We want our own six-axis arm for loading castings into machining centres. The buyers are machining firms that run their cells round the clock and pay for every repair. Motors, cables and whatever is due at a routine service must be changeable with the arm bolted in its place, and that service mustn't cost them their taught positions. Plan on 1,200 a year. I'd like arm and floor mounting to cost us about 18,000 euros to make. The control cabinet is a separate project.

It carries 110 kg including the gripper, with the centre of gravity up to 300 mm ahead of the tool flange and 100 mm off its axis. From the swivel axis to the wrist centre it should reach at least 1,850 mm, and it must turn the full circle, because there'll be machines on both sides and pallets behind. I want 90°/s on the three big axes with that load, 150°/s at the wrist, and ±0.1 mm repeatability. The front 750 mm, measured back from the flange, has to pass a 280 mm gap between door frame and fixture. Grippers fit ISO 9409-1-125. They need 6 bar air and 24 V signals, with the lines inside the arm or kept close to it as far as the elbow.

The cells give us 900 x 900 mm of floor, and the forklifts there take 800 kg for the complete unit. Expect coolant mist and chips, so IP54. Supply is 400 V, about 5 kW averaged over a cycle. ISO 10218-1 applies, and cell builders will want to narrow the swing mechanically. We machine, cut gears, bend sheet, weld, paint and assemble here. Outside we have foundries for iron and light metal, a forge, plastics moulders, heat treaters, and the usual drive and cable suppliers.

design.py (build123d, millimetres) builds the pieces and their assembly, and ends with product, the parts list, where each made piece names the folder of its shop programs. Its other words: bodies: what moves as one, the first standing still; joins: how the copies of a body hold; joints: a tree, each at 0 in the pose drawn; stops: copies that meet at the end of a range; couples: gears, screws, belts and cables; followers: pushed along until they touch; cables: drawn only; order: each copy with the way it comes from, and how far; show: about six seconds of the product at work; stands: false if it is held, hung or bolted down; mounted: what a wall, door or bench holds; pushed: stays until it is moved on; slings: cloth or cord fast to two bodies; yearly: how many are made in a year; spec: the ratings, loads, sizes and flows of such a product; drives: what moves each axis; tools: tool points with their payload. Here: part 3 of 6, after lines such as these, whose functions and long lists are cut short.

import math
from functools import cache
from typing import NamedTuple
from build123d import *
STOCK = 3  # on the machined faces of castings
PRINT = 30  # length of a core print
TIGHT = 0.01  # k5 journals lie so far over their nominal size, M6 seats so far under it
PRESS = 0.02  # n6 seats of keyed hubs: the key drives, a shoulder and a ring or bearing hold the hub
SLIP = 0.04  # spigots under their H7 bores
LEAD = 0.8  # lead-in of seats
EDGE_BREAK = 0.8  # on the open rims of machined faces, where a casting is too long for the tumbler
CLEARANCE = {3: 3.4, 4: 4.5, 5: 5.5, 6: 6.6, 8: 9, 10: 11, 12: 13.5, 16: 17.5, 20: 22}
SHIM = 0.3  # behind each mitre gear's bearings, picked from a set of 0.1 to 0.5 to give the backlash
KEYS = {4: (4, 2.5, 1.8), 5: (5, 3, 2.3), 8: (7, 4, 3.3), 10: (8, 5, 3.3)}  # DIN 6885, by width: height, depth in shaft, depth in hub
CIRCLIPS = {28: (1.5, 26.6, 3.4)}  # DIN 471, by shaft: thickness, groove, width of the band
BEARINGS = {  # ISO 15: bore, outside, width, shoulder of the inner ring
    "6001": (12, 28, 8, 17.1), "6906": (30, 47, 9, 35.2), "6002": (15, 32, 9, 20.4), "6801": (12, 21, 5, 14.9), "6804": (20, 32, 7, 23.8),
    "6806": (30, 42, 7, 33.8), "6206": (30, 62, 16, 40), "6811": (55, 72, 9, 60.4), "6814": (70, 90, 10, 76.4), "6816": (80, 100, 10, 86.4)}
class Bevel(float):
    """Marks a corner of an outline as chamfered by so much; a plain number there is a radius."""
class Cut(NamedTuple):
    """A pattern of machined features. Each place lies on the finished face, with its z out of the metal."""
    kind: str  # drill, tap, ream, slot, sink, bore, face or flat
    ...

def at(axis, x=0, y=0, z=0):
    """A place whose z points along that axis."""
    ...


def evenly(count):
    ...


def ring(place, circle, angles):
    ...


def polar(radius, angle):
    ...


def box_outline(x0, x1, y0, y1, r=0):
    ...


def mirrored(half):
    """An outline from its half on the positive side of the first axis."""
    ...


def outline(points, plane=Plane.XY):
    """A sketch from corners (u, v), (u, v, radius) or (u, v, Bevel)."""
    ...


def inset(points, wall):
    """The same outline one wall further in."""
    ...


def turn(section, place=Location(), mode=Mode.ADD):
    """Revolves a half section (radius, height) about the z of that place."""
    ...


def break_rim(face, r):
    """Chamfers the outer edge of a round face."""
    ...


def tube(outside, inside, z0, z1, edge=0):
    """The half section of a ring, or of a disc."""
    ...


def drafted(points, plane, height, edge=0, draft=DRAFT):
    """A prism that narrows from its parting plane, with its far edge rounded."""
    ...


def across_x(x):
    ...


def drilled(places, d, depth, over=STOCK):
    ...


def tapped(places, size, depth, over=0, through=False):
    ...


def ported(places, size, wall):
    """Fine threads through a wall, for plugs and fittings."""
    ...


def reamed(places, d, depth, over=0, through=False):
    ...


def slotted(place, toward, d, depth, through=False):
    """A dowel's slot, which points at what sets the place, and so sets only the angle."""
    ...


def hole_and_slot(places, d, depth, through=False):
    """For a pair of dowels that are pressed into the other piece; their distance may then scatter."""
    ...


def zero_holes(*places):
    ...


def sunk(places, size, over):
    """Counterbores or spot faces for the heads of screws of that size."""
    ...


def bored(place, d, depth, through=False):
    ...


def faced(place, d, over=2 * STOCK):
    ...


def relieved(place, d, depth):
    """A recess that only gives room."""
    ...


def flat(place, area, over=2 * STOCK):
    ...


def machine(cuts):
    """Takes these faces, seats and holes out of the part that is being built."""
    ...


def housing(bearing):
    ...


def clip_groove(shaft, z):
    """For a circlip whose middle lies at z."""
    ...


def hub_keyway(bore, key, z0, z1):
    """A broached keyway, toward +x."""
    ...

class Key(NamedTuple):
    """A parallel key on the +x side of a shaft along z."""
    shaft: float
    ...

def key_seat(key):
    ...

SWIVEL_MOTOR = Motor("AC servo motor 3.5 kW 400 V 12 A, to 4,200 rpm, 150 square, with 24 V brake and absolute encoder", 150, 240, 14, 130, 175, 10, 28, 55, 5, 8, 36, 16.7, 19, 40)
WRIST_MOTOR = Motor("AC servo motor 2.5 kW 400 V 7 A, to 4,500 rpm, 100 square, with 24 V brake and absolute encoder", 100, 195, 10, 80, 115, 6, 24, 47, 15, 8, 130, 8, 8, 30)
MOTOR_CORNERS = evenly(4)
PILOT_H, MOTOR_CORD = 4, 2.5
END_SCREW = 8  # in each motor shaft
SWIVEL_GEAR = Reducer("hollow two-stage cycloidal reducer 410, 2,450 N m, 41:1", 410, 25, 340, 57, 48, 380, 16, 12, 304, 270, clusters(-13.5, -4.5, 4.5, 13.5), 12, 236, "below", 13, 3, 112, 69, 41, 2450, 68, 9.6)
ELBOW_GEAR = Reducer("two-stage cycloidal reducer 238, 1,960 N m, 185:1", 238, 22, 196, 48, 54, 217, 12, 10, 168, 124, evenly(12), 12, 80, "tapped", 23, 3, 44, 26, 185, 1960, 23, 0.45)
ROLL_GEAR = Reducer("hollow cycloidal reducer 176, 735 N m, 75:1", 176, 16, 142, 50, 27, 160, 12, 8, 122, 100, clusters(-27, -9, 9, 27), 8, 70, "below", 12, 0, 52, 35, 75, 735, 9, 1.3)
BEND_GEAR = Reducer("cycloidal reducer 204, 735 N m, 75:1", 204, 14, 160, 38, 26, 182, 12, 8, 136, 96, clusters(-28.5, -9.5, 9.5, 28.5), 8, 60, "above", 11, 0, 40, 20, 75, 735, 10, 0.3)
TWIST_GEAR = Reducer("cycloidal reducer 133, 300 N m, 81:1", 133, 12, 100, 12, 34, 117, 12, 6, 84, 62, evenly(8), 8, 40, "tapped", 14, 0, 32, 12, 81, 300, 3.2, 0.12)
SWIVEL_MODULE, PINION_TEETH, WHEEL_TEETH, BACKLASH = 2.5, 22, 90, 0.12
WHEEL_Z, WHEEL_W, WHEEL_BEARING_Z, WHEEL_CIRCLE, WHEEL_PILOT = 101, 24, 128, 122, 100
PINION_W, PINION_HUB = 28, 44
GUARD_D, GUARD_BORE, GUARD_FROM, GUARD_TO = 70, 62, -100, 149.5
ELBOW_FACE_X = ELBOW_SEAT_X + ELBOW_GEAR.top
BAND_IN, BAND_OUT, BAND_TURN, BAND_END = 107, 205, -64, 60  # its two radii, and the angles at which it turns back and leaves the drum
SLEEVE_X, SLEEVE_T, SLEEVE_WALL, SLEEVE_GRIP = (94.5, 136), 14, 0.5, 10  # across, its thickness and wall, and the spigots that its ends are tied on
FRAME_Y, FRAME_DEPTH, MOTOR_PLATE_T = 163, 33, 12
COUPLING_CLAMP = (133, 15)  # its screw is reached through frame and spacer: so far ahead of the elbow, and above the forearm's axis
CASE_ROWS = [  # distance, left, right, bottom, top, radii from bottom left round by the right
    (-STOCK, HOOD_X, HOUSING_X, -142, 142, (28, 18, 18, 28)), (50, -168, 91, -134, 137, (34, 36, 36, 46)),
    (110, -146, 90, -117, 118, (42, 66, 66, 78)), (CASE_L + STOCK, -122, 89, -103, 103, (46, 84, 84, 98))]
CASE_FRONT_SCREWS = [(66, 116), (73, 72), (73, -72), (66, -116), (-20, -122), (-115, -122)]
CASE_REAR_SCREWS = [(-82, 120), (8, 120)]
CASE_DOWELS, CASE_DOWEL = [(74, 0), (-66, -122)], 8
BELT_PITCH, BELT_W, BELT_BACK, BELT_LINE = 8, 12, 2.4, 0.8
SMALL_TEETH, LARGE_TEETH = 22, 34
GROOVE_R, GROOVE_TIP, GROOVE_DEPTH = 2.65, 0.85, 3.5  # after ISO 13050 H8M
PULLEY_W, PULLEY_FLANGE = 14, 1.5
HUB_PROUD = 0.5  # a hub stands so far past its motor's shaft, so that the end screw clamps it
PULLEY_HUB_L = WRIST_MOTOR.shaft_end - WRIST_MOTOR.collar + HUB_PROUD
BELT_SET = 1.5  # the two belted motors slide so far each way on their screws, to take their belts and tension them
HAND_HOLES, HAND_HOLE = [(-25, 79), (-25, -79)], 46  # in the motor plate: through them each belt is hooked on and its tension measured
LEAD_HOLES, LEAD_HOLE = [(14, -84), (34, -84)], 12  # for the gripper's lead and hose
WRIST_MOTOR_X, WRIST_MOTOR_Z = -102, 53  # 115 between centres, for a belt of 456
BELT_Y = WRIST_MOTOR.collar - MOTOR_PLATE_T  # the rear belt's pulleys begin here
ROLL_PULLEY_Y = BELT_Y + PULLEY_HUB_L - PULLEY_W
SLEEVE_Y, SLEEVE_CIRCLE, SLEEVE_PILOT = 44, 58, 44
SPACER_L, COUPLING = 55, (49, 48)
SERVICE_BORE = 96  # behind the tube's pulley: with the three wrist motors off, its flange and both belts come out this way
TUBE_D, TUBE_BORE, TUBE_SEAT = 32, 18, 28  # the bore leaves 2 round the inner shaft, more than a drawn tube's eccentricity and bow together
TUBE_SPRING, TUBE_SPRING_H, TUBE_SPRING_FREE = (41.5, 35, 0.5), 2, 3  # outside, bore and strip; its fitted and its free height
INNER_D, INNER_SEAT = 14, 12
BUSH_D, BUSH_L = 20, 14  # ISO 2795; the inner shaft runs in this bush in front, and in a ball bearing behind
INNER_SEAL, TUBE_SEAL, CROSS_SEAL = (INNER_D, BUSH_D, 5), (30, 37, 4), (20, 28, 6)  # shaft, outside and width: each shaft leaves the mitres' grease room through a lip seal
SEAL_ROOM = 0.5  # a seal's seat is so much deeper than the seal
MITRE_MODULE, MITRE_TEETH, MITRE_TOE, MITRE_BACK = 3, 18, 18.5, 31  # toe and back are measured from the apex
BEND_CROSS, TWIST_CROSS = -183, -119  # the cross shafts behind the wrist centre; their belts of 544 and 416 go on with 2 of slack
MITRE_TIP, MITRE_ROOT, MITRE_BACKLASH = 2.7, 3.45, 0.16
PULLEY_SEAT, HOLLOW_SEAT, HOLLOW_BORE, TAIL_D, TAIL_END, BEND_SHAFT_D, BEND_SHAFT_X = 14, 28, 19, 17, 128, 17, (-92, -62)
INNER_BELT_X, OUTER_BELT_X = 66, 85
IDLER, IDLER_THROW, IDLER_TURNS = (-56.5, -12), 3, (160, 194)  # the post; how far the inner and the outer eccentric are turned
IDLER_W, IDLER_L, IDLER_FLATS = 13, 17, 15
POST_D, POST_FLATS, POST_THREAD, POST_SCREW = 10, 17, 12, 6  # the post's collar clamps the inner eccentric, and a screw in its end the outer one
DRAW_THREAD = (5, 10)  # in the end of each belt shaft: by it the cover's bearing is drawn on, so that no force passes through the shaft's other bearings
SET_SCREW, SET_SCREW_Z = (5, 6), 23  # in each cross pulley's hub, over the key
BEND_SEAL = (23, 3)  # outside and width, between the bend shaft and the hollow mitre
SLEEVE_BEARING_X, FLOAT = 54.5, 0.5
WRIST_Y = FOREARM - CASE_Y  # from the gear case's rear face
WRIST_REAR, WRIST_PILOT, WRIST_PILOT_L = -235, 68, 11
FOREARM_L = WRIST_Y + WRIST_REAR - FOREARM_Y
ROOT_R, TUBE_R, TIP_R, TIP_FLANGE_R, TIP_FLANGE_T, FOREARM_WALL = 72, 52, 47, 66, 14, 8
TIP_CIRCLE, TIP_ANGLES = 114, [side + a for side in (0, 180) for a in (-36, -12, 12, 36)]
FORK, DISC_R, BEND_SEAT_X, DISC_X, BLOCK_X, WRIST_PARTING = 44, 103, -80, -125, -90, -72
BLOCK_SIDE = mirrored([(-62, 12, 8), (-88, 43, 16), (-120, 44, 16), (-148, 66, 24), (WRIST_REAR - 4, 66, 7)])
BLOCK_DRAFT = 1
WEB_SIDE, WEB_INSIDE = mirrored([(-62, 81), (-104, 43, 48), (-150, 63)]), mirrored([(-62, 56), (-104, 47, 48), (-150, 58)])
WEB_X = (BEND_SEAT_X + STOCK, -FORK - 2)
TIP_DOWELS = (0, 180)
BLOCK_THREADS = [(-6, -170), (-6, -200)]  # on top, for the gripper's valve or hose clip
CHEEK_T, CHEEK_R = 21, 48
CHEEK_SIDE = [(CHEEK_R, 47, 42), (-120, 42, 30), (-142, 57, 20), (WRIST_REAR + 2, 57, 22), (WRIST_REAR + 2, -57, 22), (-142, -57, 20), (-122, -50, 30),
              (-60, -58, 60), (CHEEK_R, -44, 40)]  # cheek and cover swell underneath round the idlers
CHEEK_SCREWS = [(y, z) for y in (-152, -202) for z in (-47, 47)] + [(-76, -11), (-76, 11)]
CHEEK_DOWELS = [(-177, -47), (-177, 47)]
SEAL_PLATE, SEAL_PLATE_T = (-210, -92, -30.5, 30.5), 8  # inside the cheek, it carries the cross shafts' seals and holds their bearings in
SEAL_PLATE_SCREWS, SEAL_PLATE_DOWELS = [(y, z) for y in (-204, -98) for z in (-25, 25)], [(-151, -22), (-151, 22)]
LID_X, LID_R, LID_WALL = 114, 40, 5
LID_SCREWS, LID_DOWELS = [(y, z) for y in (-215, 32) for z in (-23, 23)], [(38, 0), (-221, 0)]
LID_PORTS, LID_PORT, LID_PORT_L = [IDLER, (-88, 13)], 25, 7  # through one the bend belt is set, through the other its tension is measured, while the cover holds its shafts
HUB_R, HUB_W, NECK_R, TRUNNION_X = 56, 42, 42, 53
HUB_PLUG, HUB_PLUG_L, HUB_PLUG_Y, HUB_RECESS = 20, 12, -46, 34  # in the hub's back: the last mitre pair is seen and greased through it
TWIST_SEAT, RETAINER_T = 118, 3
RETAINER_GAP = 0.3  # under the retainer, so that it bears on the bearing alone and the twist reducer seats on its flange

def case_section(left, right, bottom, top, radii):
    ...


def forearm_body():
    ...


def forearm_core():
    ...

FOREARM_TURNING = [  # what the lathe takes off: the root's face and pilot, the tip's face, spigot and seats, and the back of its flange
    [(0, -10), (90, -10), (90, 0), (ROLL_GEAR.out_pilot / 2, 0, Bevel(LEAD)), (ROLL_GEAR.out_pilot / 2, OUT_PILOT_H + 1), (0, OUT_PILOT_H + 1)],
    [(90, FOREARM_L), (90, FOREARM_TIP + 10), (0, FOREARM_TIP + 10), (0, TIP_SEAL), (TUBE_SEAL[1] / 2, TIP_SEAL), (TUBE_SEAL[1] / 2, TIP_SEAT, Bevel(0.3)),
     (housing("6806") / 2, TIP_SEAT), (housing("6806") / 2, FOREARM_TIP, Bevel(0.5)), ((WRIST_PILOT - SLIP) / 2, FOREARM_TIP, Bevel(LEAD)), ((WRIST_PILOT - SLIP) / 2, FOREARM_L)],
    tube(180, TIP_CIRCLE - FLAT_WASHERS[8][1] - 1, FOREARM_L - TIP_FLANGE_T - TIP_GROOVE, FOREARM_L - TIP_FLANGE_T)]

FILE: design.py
FOREARM_CUTS = [
    tapped(ring(at("-Z"), ROLL_GEAR.out_circle, [a + 90 for a in ROLL_GEAR.out_angles]), ROLL_GEAR.out_screw, 28),
    drilled(ring(Pos(0, 0, FOREARM_L), TIP_CIRCLE, TIP_ANGLES), CLEARANCE[8], TIP_FLANGE_T),
    reamed(ring(Pos(0, 0, FOREARM_L), TIP_CIRCLE, TIP_DOWELS), 6, TIP_FLANGE_T, through=True),
    zero_holes(at("+Y", y=ROOT_R, z=5))]


def make_forearm():
    with BuildPart() as forearm:
        add(forearm_body())
        add(forearm_core(), mode=Mode.SUBTRACT)
        for section in FOREARM_TURNING:
            turn(section, mode=Mode.SUBTRACT)
        break_rim(at("-Z", z=FOREARM_L - TIP_FLANGE_T), TIP_FLANGE_R)
        machine(FOREARM_CUTS)
    return forearm.part


BLOCK_SEATS = [at("+Z", x, y, BLOCK_SIDE[4][1] - 1) for x, y in BLOCK_THREADS]


@cache
def wrist_housing_body():
    parting = across_x(WRIST_PARTING)
    with BuildPart() as body:
        add(drafted(BLOCK_SIDE, parting, FORK + 2 - WRIST_PARTING, draft=BLOCK_DRAFT))
        add(drafted(mirrored([(-116, 41, 18), BLOCK_SIDE[3], (*BLOCK_SIDE[4][:2], 16)]), parting, BLOCK_X - WRIST_PARTING, 14))
        add(drafted(WEB_SIDE, parting, WEB_X[0] - WRIST_PARTING))
        loft([outline(WEB_SIDE, parting), outline(WEB_INSIDE, across_x(WEB_X[1]))])
        turn([(0, BEND_SEAT_X - 2), (DISC_R - 0.3, BEND_SEAT_X - 2), (DISC_R, WRIST_PARTING), (DISC_R - 0.2, -67, 6), (88, -FORK - 1, 3), (0, -FORK - 1)], at("+X"))
    return body.part

@cache
def wrist_housing_cores():
    rear = WRIST_REAR + 20
    with BuildPart() as chamber:
        add(drafted(box_outline(rear, TWIST_CROSS + 32, -34, 34, 10), across_x(FORK + 2), -FORK - 36, 6, 0.5))
        add(drafted(box_outline(rear, TWIST_CROSS + 32, -34, 34, 10), across_x(FORK + 2), PRINT))
        extrude(outline(mirrored([(-130, 36, 8), (-154, 56, 12), (rear + 3, 56, 10)]), across_x(BLOCK_X + 9)), 23 - BLOCK_X - 9, (1, 0, 0))
        extrude(outline(box_outline(WRIST_REAR + 8, rear + 20, -48, 48, 8), across_x(BLOCK_X + 9)), 36, (1, 0, 0))
        for seat in BLOCK_SEATS:
            turn([(0, -18), (7, -18, 2), (9, 0), (0, 0)], seat, Mode.SUBTRACT)
        turn(tube(WRIST_PILOT - 2 * STOCK, 0, -24, 4), at("-Y", y=WRIST_REAR))
        for height in (WRIST_PILOT / 2 - WRIST_PARTING, -12):
            add(drafted(box_outline(WRIST_REAR - PRINT, WRIST_REAR - 1.5, -36, 36, 2), across_x(WRIST_PARTING), height, draft=1).cut(wrist_housing_body()))
    with BuildPart() as disc:
        bore = BEND_GEAR.body / 2 - 2
        turn([(0, BEND_SEAT_X - PRINT), (bore - 1, BEND_SEAT_X - PRINT), (bore, WRIST_PARTING), (bore - 0.6, 2 - FORK), (0, 2 - FORK)], at("+X"))
    return chamber.part, disc.part


BEND_SEAT, WRIST_FACE = at("-X", BEND_SEAT_X), at("-Y", y=WRIST_REAR)
BEND_SEAT_R = DISC_R - 0.2  # what the draft leaves of the ring at its seat
NOSE_Y = TWIST_CROSS + MITRE_BACK + 2
WRIST_PLUGS = [at("-X", BLOCK_X + 1.5, BEND_CROSS, z) for z in (0, -38)]
NOSE_DEPTH = 2 * BEARINGS["6804"][2] + SHIM
WRIST_CUTS = [
    faced(BEND_SEAT, 2 * DISC_R + 4, 12),
    bored(BEND_SEAT, BEND_GEAR.body, BEND_GEAR.spigot + 2),
    tapped(ring(BEND_SEAT, BEND_GEAR.circle, evenly(BEND_GEAR.screws)), BEND_GEAR.screw, 16),
    sunk(WRIST_PLUGS, 10, 2),
    ported(WRIST_PLUGS, 10, 9),
    flat(at("+X", FORK), box_outline(WRIST_REAR - 8, -55, -70, 70)),
    tapped([at("+X", FORK, y, z) for y, z in CHEEK_SCREWS], 8, 14),
    reamed([at("+X", FORK, y, z) for y, z in CHEEK_DOWELS], 6, 9),
    flat(WRIST_FACE, box_outline(-70, 70, -FORK - 6, 5 - BLOCK_X)),
    bored(WRIST_FACE, WRIST_PILOT, 22, True),
    Cut("sink", [at("-Y", y=NOSE_Y)], 48, 0, 3),
    bored(at("-Y", y=NOSE_Y), housing("6804"), NOSE_DEPTH),
    Cut("sink", [at("-Y", y=NOSE_Y + NOSE_DEPTH + 2)], 27, 0, 3),
    tapped(ring(WRIST_FACE, TIP_CIRCLE, TIP_ANGLES), 8, 17),
    *(slotted(place, WRIST_FACE, 6, 9) for place in ring(WRIST_FACE, TIP_CIRCLE, TIP_DOWELS))]  # the pilot sets the place
WRIST_JIG = [zero_holes(at("-Z", WRIST_PARTING, 0, -DISC_R)), tapped(BLOCK_SEATS, 8, 10, STOCK)]


def make_wrist_housing():
    with BuildPart() as housing:
        add(wrist_housing_body())
        for core in wrist_housing_cores():
            add(core, mode=Mode.SUBTRACT)
        machine(WRIST_CUTS + WRIST_JIG)
        break_rim(BEND_SEAT, BEND_SEAT_R)
        chamfer(housing.faces().sort_by(Axis.X)[-1].outer_wire().edges().sort_by(Axis.Y)[1:], EDGE_BREAK)  # round the cheek's seat, but for its rear end
    return housing.part


LID_RIM_X = FORK + CHEEK_T
LID_REAR, LID_FRONT, LID_BAY = BEND_CROSS - LID_R - 6, CHEEK_R - 2, -55
LID_SIDE = [(LID_REAR, -LID_R, 34), (-168, -LID_R, 60), (-60, LID_BAY, 60), (LID_FRONT, -LID_R, 34), (LID_FRONT, LID_R, 34), (LID_REAR, LID_R, 34)]
LID_BEARING_X, LID_BEARINGS = OUTER_BELT_X + PULLEY_W + 3, (BEND_CROSS, TWIST_CROSS, 0)  # each belt shaft has its outer bearing in the cover
LID_PORT_X = LID_X - 1
LID_PORT_SEATS = [at("+X", LID_PORT_X, y, z) for y, z in LID_PORTS]


@cache
def belt_cover_body():
    with BuildPart() as body:
        add(drafted(LID_SIDE, across_x(LID_RIM_X - 2), LID_X - LID_RIM_X + 2, 9))
        for seat in LID_PORT_SEATS:
            turn([(0, 0), (LID_PORT / 2 + 5.5, 0), (LID_PORT / 2 + 4.5, STOCK), (0, STOCK)], seat)
    return body.part


@cache
def belt_cover_core():
    rim, roof = across_x(LID_RIM_X - 2), LID_X - LID_WALL
    with BuildPart() as core:
        add(drafted(inset(LID_SIDE, LID_WALL), rim, roof - LID_RIM_X + 2, 4))
        for y, z in LID_SCREWS + LID_DOWELS:
            turn([(0, LID_RIM_X - 2), (5, LID_RIM_X - 2), (6, roof), (0, roof)], at("+X", 0, y, z), Mode.SUBTRACT)
        for y in LID_BEARINGS:
            turn([(0, LID_BEARING_X - 2), (19, LID_BEARING_X - 2), (20, roof), (0, roof)], at("+X", 0, y), Mode.SUBTRACT)
        for y, z in LID_PORTS:
            turn([(0, LID_PORT_X - LID_PORT_L), (LID_PORT / 2 + 4, LID_PORT_X - LID_PORT_L), (LID_PORT / 2 + 5, roof), (0, roof)], at("+X", 0, y, z), Mode.SUBTRACT)
        add(drafted(inset(LID_SIDE, LID_WALL), rim, -20))
    return core.part


LID_CUTS = [
    flat(at("-X", LID_RIM_X), box_outline(LID_REAR - 4, LID_FRONT + 4, LID_BAY - 4, 4 - LID_BAY)),
    *(cut for y in LID_BEARINGS for cut in (
        faced(at("-X", LID_BEARING_X, y), 42, 3), bored(at("-X", LID_BEARING_X, y), BEARINGS["6001"][1], BEARINGS["6001"][2] + FLOAT))),
    drilled([at("-X", LID_RIM_X, y, z) for y, z in LID_SCREWS], CLEARANCE[5], LID_X - LID_RIM_X),
    *hole_and_slot([at("-X", LID_RIM_X, y, z) for y, z in LID_DOWELS], 4, 7),
    sunk([at("+X", LID_X - 2, y, z) for y, z in LID_SCREWS], 5, 3),
    Cut("sink", LID_PORT_SEATS, LID_PORT + 6, 0, STOCK + 1),
    ported(LID_PORT_SEATS, LID_PORT, LID_PORT_L)]


def make_belt_cover():
    with BuildPart() as cover:
        add(belt_cover_body())
        add(belt_cover_core(), mode=Mode.SUBTRACT)
        machine(LID_CUTS)
    return cover.part


# The tilting body is drawn with the flange toward +y.
RETAINER_Y = TWIST_SEAT - TWIST_GEAR.spigot - RETAINER_T
TWIST_FLOOR_Y = RETAINER_Y - RETAINER_GAP
TAIL_BEARING_Y = MITRE_BACK + 4
HOLLOW_BEARING_X = MITRE_BACK + 2
TRUNNION_D = BEARINGS["6811"][0] + TIGHT


@cache
def tilting_body_body():
    with BuildPart() as body:
        turn([(0, -HUB_W - 7), (HUB_R, -HUB_W - 2), (HUB_R, -20, 20), (HUB_R - 6, HUB_W - 3, 8), (TRUNNION_D / 2 + 5, HUB_W - 1, 1), (TRUNNION_D / 2 + 2.5, HUB_W + 3, 1),
              (TRUNNION_D / 2 + 2.5, TRUNNION_X + 2), (0, TRUNNION_X + 4.5)], at("+X"))
        r = TWIST_GEAR.flange / 2
        turn([(0, 20), (NECK_R - 1, 20), (NECK_R - 1, 89, 6), (r, 106, 4), (r, TWIST_SEAT + 2), (0, TWIST_SEAT + 8)], at("+Y"))
    return body.part


@cache
def tilting_body_core():
    with BuildPart() as core:
        turn([(0, -HUB_W - PRINT - 1), (27, -HUB_W - PRINT), (27, HOLLOW_BEARING_X - 4, 3), (16, HOLLOW_BEARING_X - 4), (16, TRUNNION_X + PRINT), (0, TRUNNION_X + PRINT + 1)], at("+X"))
        turn([(0, 0), (26.5, 0), (26.5, RETAINER_Y + 3), (47, RETAINER_Y + 3), (47, TWIST_SEAT + PRINT), (0, TWIST_SEAT + PRINT + 2)], at("+Y"))
    return core.part


HUB_FACE, TWIST_FACE, HUB_PLUG_SEAT = at("-X", -HUB_W), at("+Y", y=TWIST_SEAT), at("-Y", y=HUB_PLUG_Y)
TRUNNION_TURNING = [(0, TRUNNION_X), (TRUNNION_D / 2, TRUNNION_X, Bevel(0.5)), (TRUNNION_D / 2, FORK), (40, FORK), (40, TRUNNION_X + 6), (0, TRUNNION_X + 6)]
TILT_CUTS = [
    faced(HUB_FACE, 2 * HUB_R + 4),
    bored(HUB_FACE, BEND_GEAR.out_pilot, HUB_W + HOLLOW_BEARING_X),
    bored(at("-X", HOLLOW_BEARING_X), housing("6806"), 2 * BEARINGS["6806"][2] + SHIM),
    relieved(at("-X", HOLLOW_BEARING_X + 2 * BEARINGS["6806"][2] + SHIM), 38, 12),
    tapped(ring(HUB_FACE, BEND_GEAR.out_circle, BEND_GEAR.out_angles), BEND_GEAR.out_screw, 14),
    faced(TWIST_FACE, TWIST_GEAR.flange + 4),
    bored(TWIST_FACE, TWIST_GEAR.body, TWIST_SEAT - TWIST_FLOOR_Y),
    bored(at("+Y", y=TWIST_FLOOR_Y), housing("6206"), TWIST_FLOOR_Y - TAIL_BEARING_Y + SHIM),
    relieved(at("+Y", y=TAIL_BEARING_Y - SHIM), 59, TAIL_BEARING_Y - SHIM - 6),
    tapped(ring(TWIST_FACE, TWIST_GEAR.circle, evenly(TWIST_GEAR.screws)), TWIST_GEAR.screw, 10),
    Cut("sink", [HUB_PLUG_SEAT], HUB_RECESS, 0, HUB_R + HUB_PLUG_Y + 1),
    ported([HUB_PLUG_SEAT], HUB_PLUG, 18)]
TILT_JIG = [zero_holes(at("-Z", -22, 0, -HUB_R), at("-Z", 0, TWIST_SEAT - 5, -TWIST_GEAR.flange / 2))]  # the twist's other hole is the flange's dowel hole


def make_tilting_body():
    with BuildPart() as body:
        add(tilting_body_body())
        add(tilting_body_core(), mode=Mode.SUBTRACT)
        turn(TRUNNION_TURNING, at("+X"), Mode.SUBTRACT)
        machine(TILT_CUTS + TILT_JIG)
    return body.part


# ================================================================ gears
# After hardening the spur gears' flanks are ground and the mitres lapped in pairs

def involute(angle):
    return math.tan(angle) - angle


def half_tooth(module, teeth, radius, backlash):
    """Half the angle that a tooth of 20 degrees takes up at that radius."""
    pitch, pressure = module * teeth / 2, math.radians(20)
    return (math.pi * module / 2 - backlash) / (2 * pitch) + involute(pressure) - involute(math.acos(min(pitch * math.cos(pressure) / radius, 1)))


def spur_sketch(module, teeth):
    """Involute teeth, the first on +x."""
    pitch = module * teeth / 2
    root, foot, tip = pitch - 1.25 * module, max(pitch - 0.95 * module, pitch * math.cos(math.radians(20))), pitch + module
    radii, step, edges = [foot + (tip - foot) * k / 4 for k in range(5)], 360 / teeth, []
    half = [math.degrees(half_tooth(module, teeth, r, BACKLASH)) for r in radii]
    fillet_angle = half[0] + math.degrees(0.2 * module / root)
    for k in range(teeth):
        rising, falling = ([polar(r, k * step + side * h) for r, h in zip(radii, half)] for side in (-1, 1))
        before, after, following = polar(root, k * step - fillet_angle), polar(root, k * step + fillet_angle), polar(root, (k + 1) * step - fillet_angle)
        edges += [Edge.make_spline([Vector(p) for p in (before, *rising)]), Edge.make_three_point_arc(rising[-1], polar(tip, k * step), falling[-1]),
                  Edge.make_spline([Vector(p) for p in (*reversed(falling), after)]), Edge.make_line(after, following)]
    return Face(Wire(edges))


def hub_bore(d, length, lead):
    turn([(0, 0), (d / 2 + lead, 0), (d / 2, lead), (d / 2, length - lead), (d / 2 + lead, length), (0, length)], mode=Mode.SUBTRACT)


def spur_tip(teeth):
    return SWIVEL_MODULE * (teeth + 2) / 2


def journal(bearing):
    return (BEARINGS[bearing][0] + TIGHT) / 2


def shoulder(bearing):
    return BEARINGS[bearing][3] / 2 - 0.1


WHEEL_GRIP, PULLER_HOLES = 17, [(-85, 0), (85, 0)]
WHEEL_SECTION = [(WHEEL_PILOT / 2, 0, Bevel(LEAD)), (spur_tip(WHEEL_TEETH), 0), (spur_tip(WHEEL_TEETH), WHEEL_W), (WHEEL_PILOT / 2, WHEEL_W, Bevel(LEAD))]
WHEEL_CUTS = [drilled(ring(Pos(0, 0, WHEEL_W), WHEEL_CIRCLE, evenly(6)), CLEARANCE[6], WHEEL_W, 0), drilled([Pos(*hole, WHEEL_W) for hole in PULLER_HOLES], 8.5, WHEEL_W, 0),
              sunk(ring(Pos(0, 0, WHEEL_GRIP), WHEEL_CIRCLE, evenly(6)), 6, WHEEL_W - WHEEL_GRIP)]


def make_swivel_wheel():
    with BuildPart() as wheel:
        extrude(spur_sketch(SWIVEL_MODULE, WHEEL_TEETH), WHEEL_W, (0, 0, 1))
        hub_bore(WHEEL_PILOT, WHEEL_W, LEAD)
        machine(WHEEL_CUTS)
    return wheel.part


PINION_L = SWIVEL_MOTOR.shaft_end - SWIVEL_MOTOR.collar + HUB_PROUD
PINION_SECTION = [(SWIVEL_MOTOR.shaft / 2, 0, Bevel(0.5)), (spur_tip(PINION_TEETH), 0), (spur_tip(PINION_TEETH), PINION_W), (PINION_HUB / 2, PINION_W),
                  (PINION_HUB / 2, PINION_L, Bevel(1)), (SWIVEL_MOTOR.shaft / 2, PINION_L, Bevel(0.5))]


def make_swivel_pinion():
    with BuildPart() as pinion:
        extrude(spur_sketch(SWIVEL_MODULE, PINION_TEETH), PINION_W, (0, 0, 1))
        turn([(0, PINION_W), *PINION_SECTION[3:5], (0, PINION_L)])
        hub_bore(SWIVEL_MOTOR.shaft, PINION_L, 0.5)
        hub_keyway(SWIVEL_MOTOR.shaft, SWIVEL_MOTOR.key, 0, PINION_L)
    return pinion.part


MITRE_CONE = MITRE_MODULE * MITRE_TEETH / math.sqrt(2)  # apex to heel
MITRE_GAP_SPAN = (0.55, 1.12)  # of that distance


def on_cone(height, aside=0.0, scale=1.0):
    """A point of the heel's section, so high over the pitch cone and so far aside, drawn toward the apex by scale."""
    return Vector((MITRE_CONE + height) / math.sqrt(2), aside, (MITRE_CONE - height) / math.sqrt(2)) * scale


def mitre_flank():
    """(height, aside) along one side of a tooth gap at the heel, from the root's arc to above the tips."""
    teeth, out = MITRE_TEETH * math.sqrt(2), []
    for rise in (-2.2, -1.2, 0, 1.2, 2.4, 3.6):
        angle = math.pi / teeth - half_tooth(MITRE_MODULE, teeth, MITRE_CONE + rise, MITRE_BACKLASH / 2)
        out.append(((MITRE_CONE + rise) * math.cos(angle) - MITRE_CONE, (MITRE_CONE + rise) * math.sin(angle)))
    return out


def mitre_gap():
    sections = []
    for scale in MITRE_GAP_SPAN:
        left, right = ([on_cone(height, side * aside, scale) for height, aside in mitre_flank()] for side in (-1, 1))
        sections.append(Wire([Edge.make_spline(left[::-1]), Edge.make_three_point_arc(left[0], on_cone(-MITRE_ROOT, 0, scale), right[0]), Edge.make_spline(right), Edge.make_line(right[-1], left[-1])]))
    return Solid.make_loft(sections, ruled=True)


def mitre_section(bore, *hub):
    """The blank of a mitre gear, apex at the origin: toe, face cone, back cone, then the hub's corners."""
    heel = on_cone(MITRE_TIP)
    edge = Bevel(0.5) if bore else 0
    return [(bore / 2, MITRE_TOE, edge), (round(heel.X * MITRE_TOE / heel.Z, 2), MITRE_TOE), (round(heel.X, 2), round(heel.Z, 2)), (round(heel.X + heel.Z - MITRE_BACK, 2), MITRE_BACK), *hub, (bore / 2, hub[-1][1], edge)]


def mitre_teeth():
    """Cuts the gaps, so that a tooth stands on +x."""
    with Locations(*(Rot(0, 0, a) for a in evenly(MITRE_TEETH))):
        add(mitre_gap(), mode=Mode.SUBTRACT)


TUBE_MITRE_L = BEND_CROSS - WRIST_REAR - WRIST_PILOT_L
INNER_MITRE_L = MITRE_BACK + 2 + 2 * BEARINGS["6804"][2]
SHORT = 0.3  # a seat ends so far inside its hub, so that the next ring bears on the hub
CROSS_HUB_L, SHAFT_END = OUTER_BELT_X + PULLEY_W - INNER_BELT_X, LID_BEARING_X + BEARINGS["6001"][2]
CROSS_STEP, HOLLOW_STEP = INNER_BELT_X + CROSS_HUB_L - SHORT, SLEEVE_BEARING_X + BEARINGS["6906"][2] - SHORT
HOLLOW_CLIP = INNER_BELT_X + PULLEY_W + CIRCLIPS[HOLLOW_SEAT][0] / 2 + 0.05
HOLLOW_END = INNER_BELT_X + PULLEY_W + 3.5
SEAT_R, HOLLOW_SEAT_R, EDGE = (PULLEY_SEAT + PRESS) / 2, (HOLLOW_SEAT + PRESS) / 2, Bevel(0.5)
SLIDE_R = (PULLEY_SEAT - PRESS) / 2  # the cross pulleys slide on and off by hand, and the bend shaft's keyed end into its reducer
DRAW_CUTS = [tapped([Pos(0, 0, SHAFT_END)], *DRAW_THREAD)]
TUBE_END, TUBE_MITRE_BORE, TUBE_MITRE_HUB = 25.5, 17, 20  # the tube stops short of the toe, where the rim would be too thin for it or for a keyway
MITRE_PIN, MITRE_PIN_BORE, MITRE_PIN_Z = (5, 10), 2.8, 35.5  # two coiled spring pins drive it through its soft hub, and hold themselves in hub and tube
TUBE_MITRE = [(TUBE_MITRE_BORE / 2, MITRE_TOE, EDGE),
              *mitre_section(TUBE_SEAT, (TUBE_MITRE_HUB, MITRE_BACK), (TUBE_MITRE_HUB, TUBE_MITRE_L - 1), (shoulder("6806"), TUBE_MITRE_L - 1), (shoulder("6806"), TUBE_MITRE_L))[1:],
              (TUBE_SEAT / 2, TUBE_END - 0.5), (TUBE_MITRE_BORE / 2, TUBE_END - 0.5)]
INNER_MITRE = mitre_section(INNER_SEAT, (shoulder("6804"), MITRE_BACK), (shoulder("6804"), MITRE_BACK + 2), (journal("6804"), MITRE_BACK + 2), (journal("6804"), INNER_MITRE_L, EDGE))
CROSS_MITRE = mitre_section(0, (CROSS_SEAL[0] / 2, MITRE_BACK), (CROSS_SEAL[0] / 2, FORK, Bevel(0.8)), (journal("6002"), FORK), (journal("6002"), INNER_BELT_X), (SLIDE_R, INNER_BELT_X),
                            (SLIDE_R, CROSS_STEP, EDGE), (journal("6001"), CROSS_STEP), (journal("6001"), SHAFT_END, EDGE))
HOLLOW_MITRE = mitre_section(HOLLOW_BORE, (shoulder("6806"), MITRE_BACK), (shoulder("6806"), HOLLOW_BEARING_X), (journal("6806"), HOLLOW_BEARING_X), (journal("6806"), HOLLOW_STEP),
                             (HOLLOW_SEAT_R, HOLLOW_STEP), (HOLLOW_SEAT_R, HOLLOW_END, EDGE))
HOLLOW_MITRE[-1:] = [(BEND_SEAL[0] / 2, HOLLOW_END, Bevel(0.3)), (BEND_SEAL[0] / 2, HOLLOW_END - BEND_SEAL[1]), (HOLLOW_BORE / 2, HOLLOW_END - BEND_SEAL[1])]
TAIL_MITRE = mitre_section(0, (shoulder("6206"), MITRE_BACK), (shoulder("6206"), TAIL_BEARING_Y), (journal("6206"), TAIL_BEARING_Y), (journal("6206"), RETAINER_Y, EDGE),
                           ((TAIL_D + PRESS) / 2, RETAINER_Y), ((TAIL_D + PRESS) / 2, TAIL_END, EDGE))
CROSS_KEY, HOLLOW_KEY, TAIL_KEY = Key(PULLEY_SEAT, 5, 22, INNER_BELT_X + CROSS_HUB_L / 2), Key(HOLLOW_SEAT, 5, 12, INNER_BELT_X + 6), Key(TAIL_D, 5, 16, TAIL_END - 11)


def cross_holes(r, z, depth):
    """For the tube mitre's two pins."""
    return [reamed([at("+X", r, 0, z), at("-X", -r, 0, z)], MITRE_PIN[0], depth, through=True)]


TUBE_MITRE_CUTS = cross_holes(TUBE_MITRE_HUB, MITRE_PIN_Z, 8)


def make_tube_mitre():
    with BuildPart() as gear:
        turn(TUBE_MITRE)
        mitre_teeth()
        machine(TUBE_MITRE_CUTS)
    return gear.part


def make_inner_mitre():
    with BuildPart() as gear:
        turn(INNER_MITRE)
        mitre_teeth()
        hub_keyway(INNER_SEAT, 4, MITRE_TOE, INNER_MITRE_L)
    return gear.part


def make_cross_mitre():
    with BuildPart() as gear:
        turn(CROSS_MITRE)
        mitre_teeth()
        key_seat(CROSS_KEY)
        machine(DRAW_CUTS)
    return gear.part


def make_hollow_mitre():
    with BuildPart() as gear:
        turn(HOLLOW_MITRE)
        mitre_teeth()
        key_seat(HOLLOW_KEY)
        clip_groove(HOLLOW_SEAT, HOLLOW_CLIP)
    return gear.part


def make_tail_mitre():
    with BuildPart() as gear:
        turn(TAIL_MITRE)
        mitre_teeth()
        key_seat(TAIL_KEY)
    return gear.part


# ================================================================ pulleys and shafts

def pulley_r(teeth):
    return round(BELT_PITCH * teeth / (2 * math.pi) - BELT_LINE, 2)


class Pulley(NamedTuple):
    """Teeth from z = 0 to PULLEY_W; flange or hub above them."""
    teeth: int
    section: list
    bore: float = 0
    key: int = 0


def pulley_section(teeth, bore, *above):
    return [(bore / 2, 0, EDGE), (pulley_r(teeth), 0), (pulley_r(teeth), PULLEY_W), *above, (bore / 2, above[-1][1], EDGE)]


def flange_of(teeth):
    return (pulley_r(teeth) + 3.3, PULLEY_W), (pulley_r(teeth) + 3.3, PULLEY_W + PULLEY_FLANGE)


FLANGED_W, TUBE_PULLEY_L, ROLL_PULLEY_L, ROLL_PULLEY_GRIP = PULLEY_W + PULLEY_FLANGE, ROLL_PULLEY_Y - BELT_Y, SLEEVE_Y - ROLL_PULLEY_Y, 12
HOLLOW_HUB_L, BEND_HUB_L = INNER_BELT_X + PULLEY_W - HOLLOW_STEP - SHORT, LID_BEARING_X - OUTER_BELT_X


def small_pulley(bore, key, hub_r, length, flanged=True):
    step = [*flange_of(SMALL_TEETH), (hub_r, FLANGED_W)] if flanged else [(hub_r, PULLEY_W)]
    return Pulley(SMALL_TEETH, pulley_section(SMALL_TEETH, bore, *step, (hub_r, length)), bore, key)


# Each belt runs between two flanges, one on either side of it.
ROLL_MOTOR_PULLEY = small_pulley(WRIST_MOTOR.shaft, WRIST_MOTOR.key, 19, PULLEY_HUB_L)
BEND_MOTOR_PULLEY = small_pulley(WRIST_MOTOR.shaft, WRIST_MOTOR.key, 19, PULLEY_HUB_L, False)
CROSS_HUB_R = PULLEY_SEAT / 2 + KEYS[5][0] - KEYS[5][1] + SET_SCREW[1]
CROSS_PULLEY = small_pulley(PULLEY_SEAT, 5, CROSS_HUB_R, CROSS_HUB_L)
CROSS_PULLEY_CUTS = [tapped([at("+X", CROSS_HUB_R, 0, SET_SCREW_Z)], *SET_SCREW, through=True)]
HOLLOW_PULLEY = small_pulley(HOLLOW_SEAT, 5, shoulder("6906"), HOLLOW_HUB_L)
BEND_PULLEY = small_pulley(PULLEY_SEAT, 5, shoulder("6001"), BEND_HUB_L)
TUBE_PULLEY = Pulley(LARGE_TEETH, pulley_section(LARGE_TEETH, TUBE_SEAT, *flange_of(LARGE_TEETH), (20, FLANGED_W), (20, TUBE_PULLEY_L - 1),
                                                 (shoulder("6806"), TUBE_PULLEY_L - 1), (shoulder("6806"), TUBE_PULLEY_L)), TUBE_SEAT, 5)
ROLL_PULLEY_BORE, ROLL_PULLEY_SEAT = 38, BEARINGS["6806"][2] + TUBE_SPRING_H
ROLL_PULLEY = Pulley(LARGE_TEETH, [
    (ROLL_PULLEY_BORE / 2, ROLL_PULLEY_SEAT), (BEARINGS["6806"][1] / 2, ROLL_PULLEY_SEAT),
    *pulley_section(LARGE_TEETH, BEARINGS["6806"][1], *flange_of(LARGE_TEETH), (shoulder("6814"), FLANGED_W), (shoulder("6814"), ROLL_PULLEY_L, EDGE))[:-1],
    (SLEEVE_PILOT / 2, ROLL_PULLEY_L, EDGE), (SLEEVE_PILOT / 2, ROLL_PULLEY_L - 4), (ROLL_PULLEY_BORE / 2, ROLL_PULLEY_L - 4)])
ROLL_PULLEY_CUTS = [drilled(ring(at("-Z"), SLEEVE_CIRCLE, evenly(4)), CLEARANCE[5], ROLL_PULLEY_L, 0),
                    sunk(ring(at("-Z", z=ROLL_PULLEY_L - ROLL_PULLEY_GRIP), SLEEVE_CIRCLE, evenly(4)), 5, ROLL_PULLEY_L - ROLL_PULLEY_GRIP)]


def groove_centres(teeth):
    """Of a groove on +x: the centres of its bottom and of the rounded tip on its +y side, which runs into the rim."""
    bottom, tip = pulley_r(teeth) - GROOVE_DEPTH + GROOVE_R, pulley_r(teeth) - GROOVE_TIP
    angle = math.acos((bottom ** 2 + tip ** 2 - (GROOVE_R + GROOVE_TIP) ** 2) / (2 * bottom * tip))
    return Vector(bottom, 0), Vector(polar(tip, math.degrees(angle)))


def groove_sketch(teeth):
    bottom, tip = groove_centres(teeth)
    inward, outward = (bottom - tip).normalized(), tip.normalized()
    side = [tip + way.normalized() * GROOVE_TIP for way in (inward, inward + outward, outward)] + [tip + outward * (GROOVE_TIP + 2)]
    other = [Vector(point.X, -point.Y) for point in side]
    return Face(Wire([Edge.make_three_point_arc(other[0], bottom - (GROOVE_R, 0), side[0]), Edge.make_three_point_arc(*side[:3]), Edge.make_line(*side[2:]), Edge.make_line(side[3], other[3]),
                      Edge.make_line(other[3], other[2]), Edge.make_three_point_arc(*other[2::-1])]))


def toothed_pulley(pulley, cuts=()):
    """Flared round grooves for a belt of 8 mm pitch."""
    with BuildPart() as wheel:
        turn(pulley.section)
        with PolarLocations(0, pulley.teeth, 180 / pulley.teeth):
            add(Solid.extrude(groove_sketch(pulley.teeth), (0, 0, PULLEY_W)), mode=Mode.SUBTRACT)
        if pulley.key:
            hub_keyway(pulley.bore, pulley.key, 0, pulley.section[-1][1])
        machine(cuts)
    return wheel.part


def make_roll_motor_pulley():
    return toothed_pulley(ROLL_MOTOR_PULLEY)


def make_bend_motor_pulley():
    return toothed_pulley(BEND_MOTOR_PULLEY)


def make_cross_pulley():
    return toothed_pulley(CROSS_PULLEY, CROSS_PULLEY_CUTS)


def make_hollow_pulley():
    return toothed_pulley(HOLLOW_PULLEY)


def make_bend_pulley():
    return toothed_pulley(BEND_PULLEY)


def make_tube_pulley():
    return toothed_pulley(TUBE_PULLEY)


def make_roll_pulley():
    return toothed_pulley(ROLL_PULLEY, ROLL_PULLEY_CUTS)


TUBE_L = WRIST_Y + BEND_CROSS - TUBE_END - BELT_Y
TUBE_FRONT = TUBE_L - (TUBE_MITRE_L - TUBE_END) - BEARINGS["6806"][2]  # where its front bearing begins
TUBE_STEPS = (TUBE_PULLEY_L + BEARINGS["6806"][2], TUBE_FRONT - TUBE_SEAL[2] - 2)
TUBE_SEAT_R, TUBE_SHOULDERS = (TUBE_SEAT + PRESS) / 2, (TUBE_PULLEY_L + SHORT, TUBE_FRONT + BEARINGS["6806"][2] - SHORT)
TUBE_START, TUBE_CLIP = -5.5, -PULLEY_FLANGE - CIRCLIPS[TUBE_SEAT][0] / 2 - 0.05
TUBE_BORES = (TUBE_START + BEARINGS["6801"][2], TUBE_L - BUSH_L - INNER_SEAL[2] - SEAL_ROOM)  # the floors of its two seats
TUBE_SECTION = [(TUBE_BORE / 2, TUBE_BORES[0]), (housing("6801") / 2, TUBE_BORES[0]), (housing("6801") / 2, TUBE_START, Bevel(0.3)), (TUBE_SEAT_R, TUBE_START, EDGE), (TUBE_SEAT_R, TUBE_SHOULDERS[0]),
                (journal("6806"), TUBE_SHOULDERS[0]), (journal("6806"), TUBE_STEPS[0]), (TUBE_D / 2, TUBE_STEPS[0]), (TUBE_D / 2, TUBE_STEPS[1]), (journal("6806"), TUBE_STEPS[1]),
                (journal("6806"), TUBE_SHOULDERS[1]), (TUBE_SEAT_R, TUBE_SHOULDERS[1]), (TUBE_SEAT_R, TUBE_L, EDGE), (BUSH_D / 2, TUBE_L, EDGE), (BUSH_D / 2, TUBE_BORES[1]), (TUBE_BORE / 2, TUBE_BORES[1])]
TUBE_KEY, TUBE_CUTS = Key(TUBE_SEAT, 5, 16, 9), cross_holes(TUBE_SEAT_R, TUBE_L + TUBE_END - MITRE_PIN_Z, 6)


def make_tube_shaft():
    with BuildPart() as shaft:
        turn(TUBE_SECTION)
        key_seat(TUBE_KEY)
        machine(TUBE_CUTS)
        clip_groove(TUBE_SEAT, TUBE_CLIP)
    return shaft.part


INNER_Y = -18  # its rear end, in the coupling
INNER_TOE = WRIST_Y + TWIST_CROSS + MITRE_TOE - INNER_Y
INNER_STEPS, INNER_L = (BELT_Y + TUBE_BORES[0] - INNER_Y, INNER_TOE - SHORT), INNER_TOE + 27  # the rear bearing locates it
INNER_SLIDE_R = (INNER_SEAT - PRESS) / 2  # its keyed end slides into its mitre gear, so that the wrist goes on and comes off by hand
INNER_SECTION = [(0, 0), (journal("6801"), 0, EDGE), (journal("6801"), INNER_STEPS[0]), (INNER_D / 2, INNER_STEPS[0]), (INNER_D / 2, INNER_STEPS[1], EDGE),
                 (INNER_SLIDE_R, INNER_STEPS[1]), (INNER_SLIDE_R, INNER_L, EDGE), (0, INNER_L)]
INNER_KEY = Key(INNER_SEAT, 4, 20, INNER_L - 13)


def make_inner_shaft():
    with BuildPart() as shaft:
        turn(INNER_SECTION)
        key_seat(INNER_KEY)
    return shaft.part


BEND_SECTION = [(0, BEND_SHAFT_X[0]), (SLIDE_R, BEND_SHAFT_X[0], EDGE), (SLIDE_R, BEND_SHAFT_X[1]), (BEND_SHAFT_D / 2, BEND_SHAFT_X[1]), (BEND_SHAFT_D / 2, OUTER_BELT_X), (SEAT_R, OUTER_BELT_X),
                (SEAT_R, LID_BEARING_X - SHORT), (journal("6001"), LID_BEARING_X - SHORT), (journal("6001"), SHAFT_END, EDGE), (0, SHAFT_END)]
BEND_KEYS = [Key(PULLEY_SEAT, 5, 22, sum(BEND_SHAFT_X) / 2), Key(PULLEY_SEAT, 5, 16, OUTER_BELT_X + 8.3)]


def make_bend_shaft():
    with BuildPart() as shaft:
        turn(BEND_SECTION)
        for key in BEND_KEYS:
            key_seat(key)
        machine(DRAW_CUTS)
    return shaft.part


POST_COLLAR, POST_R = (IDLER_L, OUTER_BELT_X - LID_RIM_X), POST_D / 2
POST_END = POST_COLLAR[1] + IDLER_L - 1
POST_SECTION = [(0, -POST_THREAD), (POST_R, -POST_THREAD, Bevel(1)), (POST_R, POST_COLLAR[0]), (POST_FLATS, POST_COLLAR[0]), (POST_FLATS, POST_COLLAR[1]), (POST_R, POST_COLLAR[1]), (POST_R, POST_END, EDGE), (0, POST_END)]
POST_CUTS = [tapped([Pos(0, 0, POST_END)], POST_SCREW, 11)]

def make_idler_post():
    with BuildPart() as post:
        turn(POST_SECTION)
        with BuildSketch():
            RegularPolygon(POST_FLATS / 2, 6, major_radius=False)
        extrude(amount=POST_END, both=True, mode=Mode.INTERSECT)
        machine(POST_CUTS)
    return post.part


GUARD_L, GUARD_SEAT = GUARD_TO - GUARD_FROM, SWIVEL_GEAR.bore / 2 - 0.06  # it floats between two ledges, on an O-ring at each end
GUARD_GROOVES, GUARD_GROOVE_W, GUARD_GROOVE_D = (7, GUARD_L - 5), 2.7, 65.8
GUARD_SECTION = [(GUARD_BORE / 2, 0, EDGE), (GUARD_SEAT, 0, EDGE), (GUARD_SEAT, 24), (GUARD_D / 2, 24), (GUARD_D / 2, GUARD_L - 18), (GUARD_SEAT, GUARD_L - 18), (GUARD_SEAT, GUARD_L, EDGE), (GUARD_BORE / 2, GUARD_L, EDGE)]


def make_guard_tube():
    with BuildPart() as guard:
        turn(GUARD_SECTION)
        for z in GUARD_GROOVES:
            turn(tube(GUARD_D, GUARD_GROOVE_D, z - GUARD_GROOVE_W / 2, z + GUARD_GROOVE_W / 2), mode=Mode.SUBTRACT)
    return guard.part


BAND_DRUM_D = 2 * BAND_IN - SLEEVE_T
BAND_DRUM_STEP, BAND_DRUM_BORES = ELBOW_FACE_X - 4, (ELBOW_GEAR.body, ELBOW_GEAR.body - 6)  # it stands against the end of the reducer's case
BAND_DRUM_SECTION = [(BAND_DRUM_BORES[0] / 2, SLEEVE_X[0], EDGE), (BAND_DRUM_D / 2, SLEEVE_X[0], EDGE), (BAND_DRUM_D / 2, SLEEVE_X[1], EDGE),
                     (BAND_DRUM_BORES[1] / 2, SLEEVE_X[1], EDGE), (BAND_DRUM_BORES[1] / 2, BAND_DRUM_STEP), (BAND_DRUM_BORES[0] / 2, BAND_DRUM_STEP)]


def make_band_drum():
    with BuildPart() as drum:  # carries the harness's band over its whole width
        turn(BAND_DRUM_SECTION)
    return drum.part


WASHER_T = 4
WASHER_SECTION = tube(36, CLEARANCE[END_SCREW], 0, WASHER_T, 0.5)
SPACER_SECTION = tube(BEARINGS["6206"][1] - 0.1, 55, 0, RETAINER_Y - TAIL_BEARING_Y - 2 * BEARINGS["6206"][2], 0.5)  # faced to suit when it is fitted
RETAINER_D = (TWIST_GEAR.body - 0.6, 55)
PULLEY_SPACER_SECTION = tube(2 * shoulder("6001"), BEARINGS["6001"][0] + 0.2, 0, LID_BEARING_X - OUTER_BELT_X - PULLEY_W, 0.3)
SLEEVE_SPACER_X = HOLLOW_BEARING_X + 2 * BEARINGS["6806"][2]
SLEEVE_SPACER_SECTION = tube(2 * shoulder("6806"), BEARINGS["6806"][0] + 0.2, 0, SLEEVE_BEARING_X - SLEEVE_SPACER_X, 0.3)
BELT_FLANGE_D = (2 * flange_of(LARGE_TEETH)[0][0], TUBE_SEAT + 0.4)


def make_pulley_spacer():
    with BuildPart() as spacer:
        turn(PULLEY_SPACER_SECTION)
    return spacer.part


def make_sleeve_spacer():
    with BuildPart() as spacer:
        turn(SLEEVE_SPACER_SECTION)
    return spacer.part


def make_belt_flange():
    with BuildPart() as flange:
        turn(tube(*BELT_FLANGE_D, 0, PULLEY_FLANGE))
    return flange.part


def make_end_washer():
    with BuildPart() as washer:
        turn(WASHER_SECTION)
    return washer.part


def make_bearing_spacer():
    with BuildPart() as spacer:
        turn(SPACER_SECTION)
    return spacer.part


def make_bearing_retainer():
    with BuildPart() as retainer:
        turn(tube(*RETAINER_D, 0, RETAINER_T))
    return retainer.part


# ================================================================ plates, covers and the flange

WRIST_MOTOR_PLACES = [(WRIST_MOTOR_X, WRIST_MOTOR_Z), (WRIST_MOTOR_X, -WRIST_MOTOR_Z), (0, 0)]  # roll, bend, twist
MOTOR_PLATE_OUTLINE = case_section(*CASE_ROWS[0][1:])


def on_plate(points):
    return [Pos(x, y, MOTOR_PLATE_T) for x, y in points]


MOTOR_PLATE_CUTS = [
    *(bored(place, d, MOTOR_PLATE_T + 0.5, True) for place, d in zip(on_plate(WRIST_MOTOR_PLACES), [WRIST_MOTOR.pilot + 2 * BELT_SET] * 2 + [SERVICE_BORE])),
    *(bored(place, HAND_HOLE, MOTOR_PLATE_T + 0.5, True) for place in on_plate(HAND_HOLES)),
    drilled(on_plate(LEAD_HOLES), LEAD_HOLE, MOTOR_PLATE_T, 0),
    tapped([hole for place in on_plate(WRIST_MOTOR_PLACES) for hole in ring(place, WRIST_MOTOR.circle, MOTOR_CORNERS)], WRIST_MOTOR.screw, MOTOR_PLATE_T, through=True),
    drilled(on_plate(CASE_FRONT_SCREWS + CASE_REAR_SCREWS), CLEARANCE[10], MOTOR_PLATE_T, 0),
    reamed(on_plate(CASE_DOWELS), CASE_DOWEL, MOTOR_PLATE_T, through=True)]


def make_motor_plate():
    with BuildPart() as plate:
        extrude(outline(MOTOR_PLATE_OUTLINE), MOTOR_PLATE_T)
        machine(MOTOR_PLATE_CUTS)
    return plate.part


def square_outline(size, corner):
    return box_outline(-size / 2, size / 2, -size / 2, size / 2, corner)


SPACER_OUTLINE, SPACER_PILOT = square_outline(WRIST_MOTOR.square, 8), SERVICE_BORE - SLIP
MOTOR_SPACER_CUTS = [
    bored(Pos(0, 0, SPACER_L), WRIST_MOTOR.pilot, PILOT_H + 1),
    relieved(Pos(0, 0, SPACER_L - PILOT_H - 1), 64, SPACER_L),
    drilled(ring(Pos(0, 0, SPACER_L), WRIST_MOTOR.circle, MOTOR_CORNERS), CLEARANCE[WRIST_MOTOR.screw], SPACER_L, 0),
    drilled([at("+X", WRIST_MOTOR.square / 2, COUPLING_CLAMP[1], FRAME_Y - COUPLING_CLAMP[0])], 10, 26, 0)]  # to reach the coupling's clamp on the motor's shaft


def make_motor_spacer():
    with BuildPart() as spacer:
        extrude(outline(SPACER_OUTLINE), SPACER_L)
        turn(tube(SPACER_PILOT, 0, -PILOT_H, 0))
        machine(MOTOR_SPACER_CUTS)
    return spacer.part


CHEEK_GRIP, CROSS_DEPTH = 13, 2 * BEARINGS["6002"][2] + SHIM
CHEEK_CUTS = [
    bored(at("-X", FORK), *BEARINGS["6811"][1:3]),
    relieved(at("-X", FORK + BEARINGS["6811"][2]), 66, SLEEVE_BEARING_X - FORK - BEARINGS["6811"][2]),
    bored(at("-X", SLEEVE_BEARING_X), housing("6906"), LID_RIM_X - SLEEVE_BEARING_X + 0.5, True),
    relieved(at("+X", LID_RIM_X), 66, LID_RIM_X - SLEEVE_BEARING_X - BEARINGS["6906"][2]),
    *(cut for y in (BEND_CROSS, TWIST_CROSS) for cut in (
        bored(at("-X", FORK, y), housing("6002"), CROSS_DEPTH), relieved(at("-X", FORK + CROSS_DEPTH, y), 27, 3.2))),
    *hole_and_slot([at("-X", FORK, y, z) for y, z in CHEEK_DOWELS], 6, 9),
    sunk([at("+X", FORK + CHEEK_GRIP, y, z) for y, z in CHEEK_SCREWS], 8, CHEEK_T - CHEEK_GRIP),
    drilled([at("+X", FORK + CHEEK_GRIP, y, z) for y, z in CHEEK_SCREWS], CLEARANCE[8], CHEEK_GRIP, 0),
    tapped([at("+X", LID_RIM_X, y, z) for y, z in LID_SCREWS], 5, 10),
    tapped([at("+X", LID_RIM_X, *IDLER)], POST_D, POST_THREAD + 3),
    tapped([at("-X", FORK, y, z) for y, z in SEAL_PLATE_SCREWS], 4, 10),
    reamed([at("-X", FORK, y, z) for y, z in SEAL_PLATE_DOWELS], 4, 7),
    reamed([at("+X", LID_RIM_X, y, z) for y, z in LID_DOWELS], 4, 7)]


def make_wrist_cheek():
    with BuildPart() as cheek:
        extrude(outline(CHEEK_SIDE, across_x(FORK)), CHEEK_T, (1, 0, 0))
        machine(CHEEK_CUTS)
    return cheek.part


SEAL_PLATE_X, SEAL_PLATE_OUTLINE = FORK - SEAL_PLATE_T, box_outline(*SEAL_PLATE, 6)
SEAL_SEATS = [at("-X", SEAL_PLATE_X, y) for y in (BEND_CROSS, TWIST_CROSS)]
SEAL_PLATE_CUTS = [
    drilled(SEAL_SEATS, 25, SEAL_PLATE_T, 0),
    *(bored(seat, CROSS_SEAL[1], CROSS_SEAL[2] + SEAL_ROOM) for seat in SEAL_SEATS),
    drilled([at("-X", SEAL_PLATE_X, y, z) for y, z in SEAL_PLATE_SCREWS], CLEARANCE[4], SEAL_PLATE_T, 0),
    *hole_and_slot([at("-X", SEAL_PLATE_X, y, z) for y, z in SEAL_PLATE_DOWELS], 4, SEAL_PLATE_T, through=True)]


def make_seal_plate():
    with BuildPart() as plate:
        extrude(outline(SEAL_PLATE_OUTLINE, across_x(SEAL_PLATE_X)), SEAL_PLATE_T, (1, 0, 0))
        machine(SEAL_PLATE_CUTS)
    return plate.part


DISC_H, DISC_WALL, DISC_GRIP = BEND_SEAT_X - BEND_GEAR.flange_t - DISC_X, 8, 22
DISC_SECTION = [(0, DISC_H - DISC_WALL), (BEND_GEAR.body / 2 + 0.05, DISC_H - DISC_WALL, 3), (BEND_GEAR.body / 2 + 0.05, 0, Bevel(LEAD)), (DISC_R, 0, Bevel(1)), (DISC_R, 12), (DISC_R - 1.5, 13.5), (DISC_R - 1.5, DISC_H, 2), (0, DISC_H)]
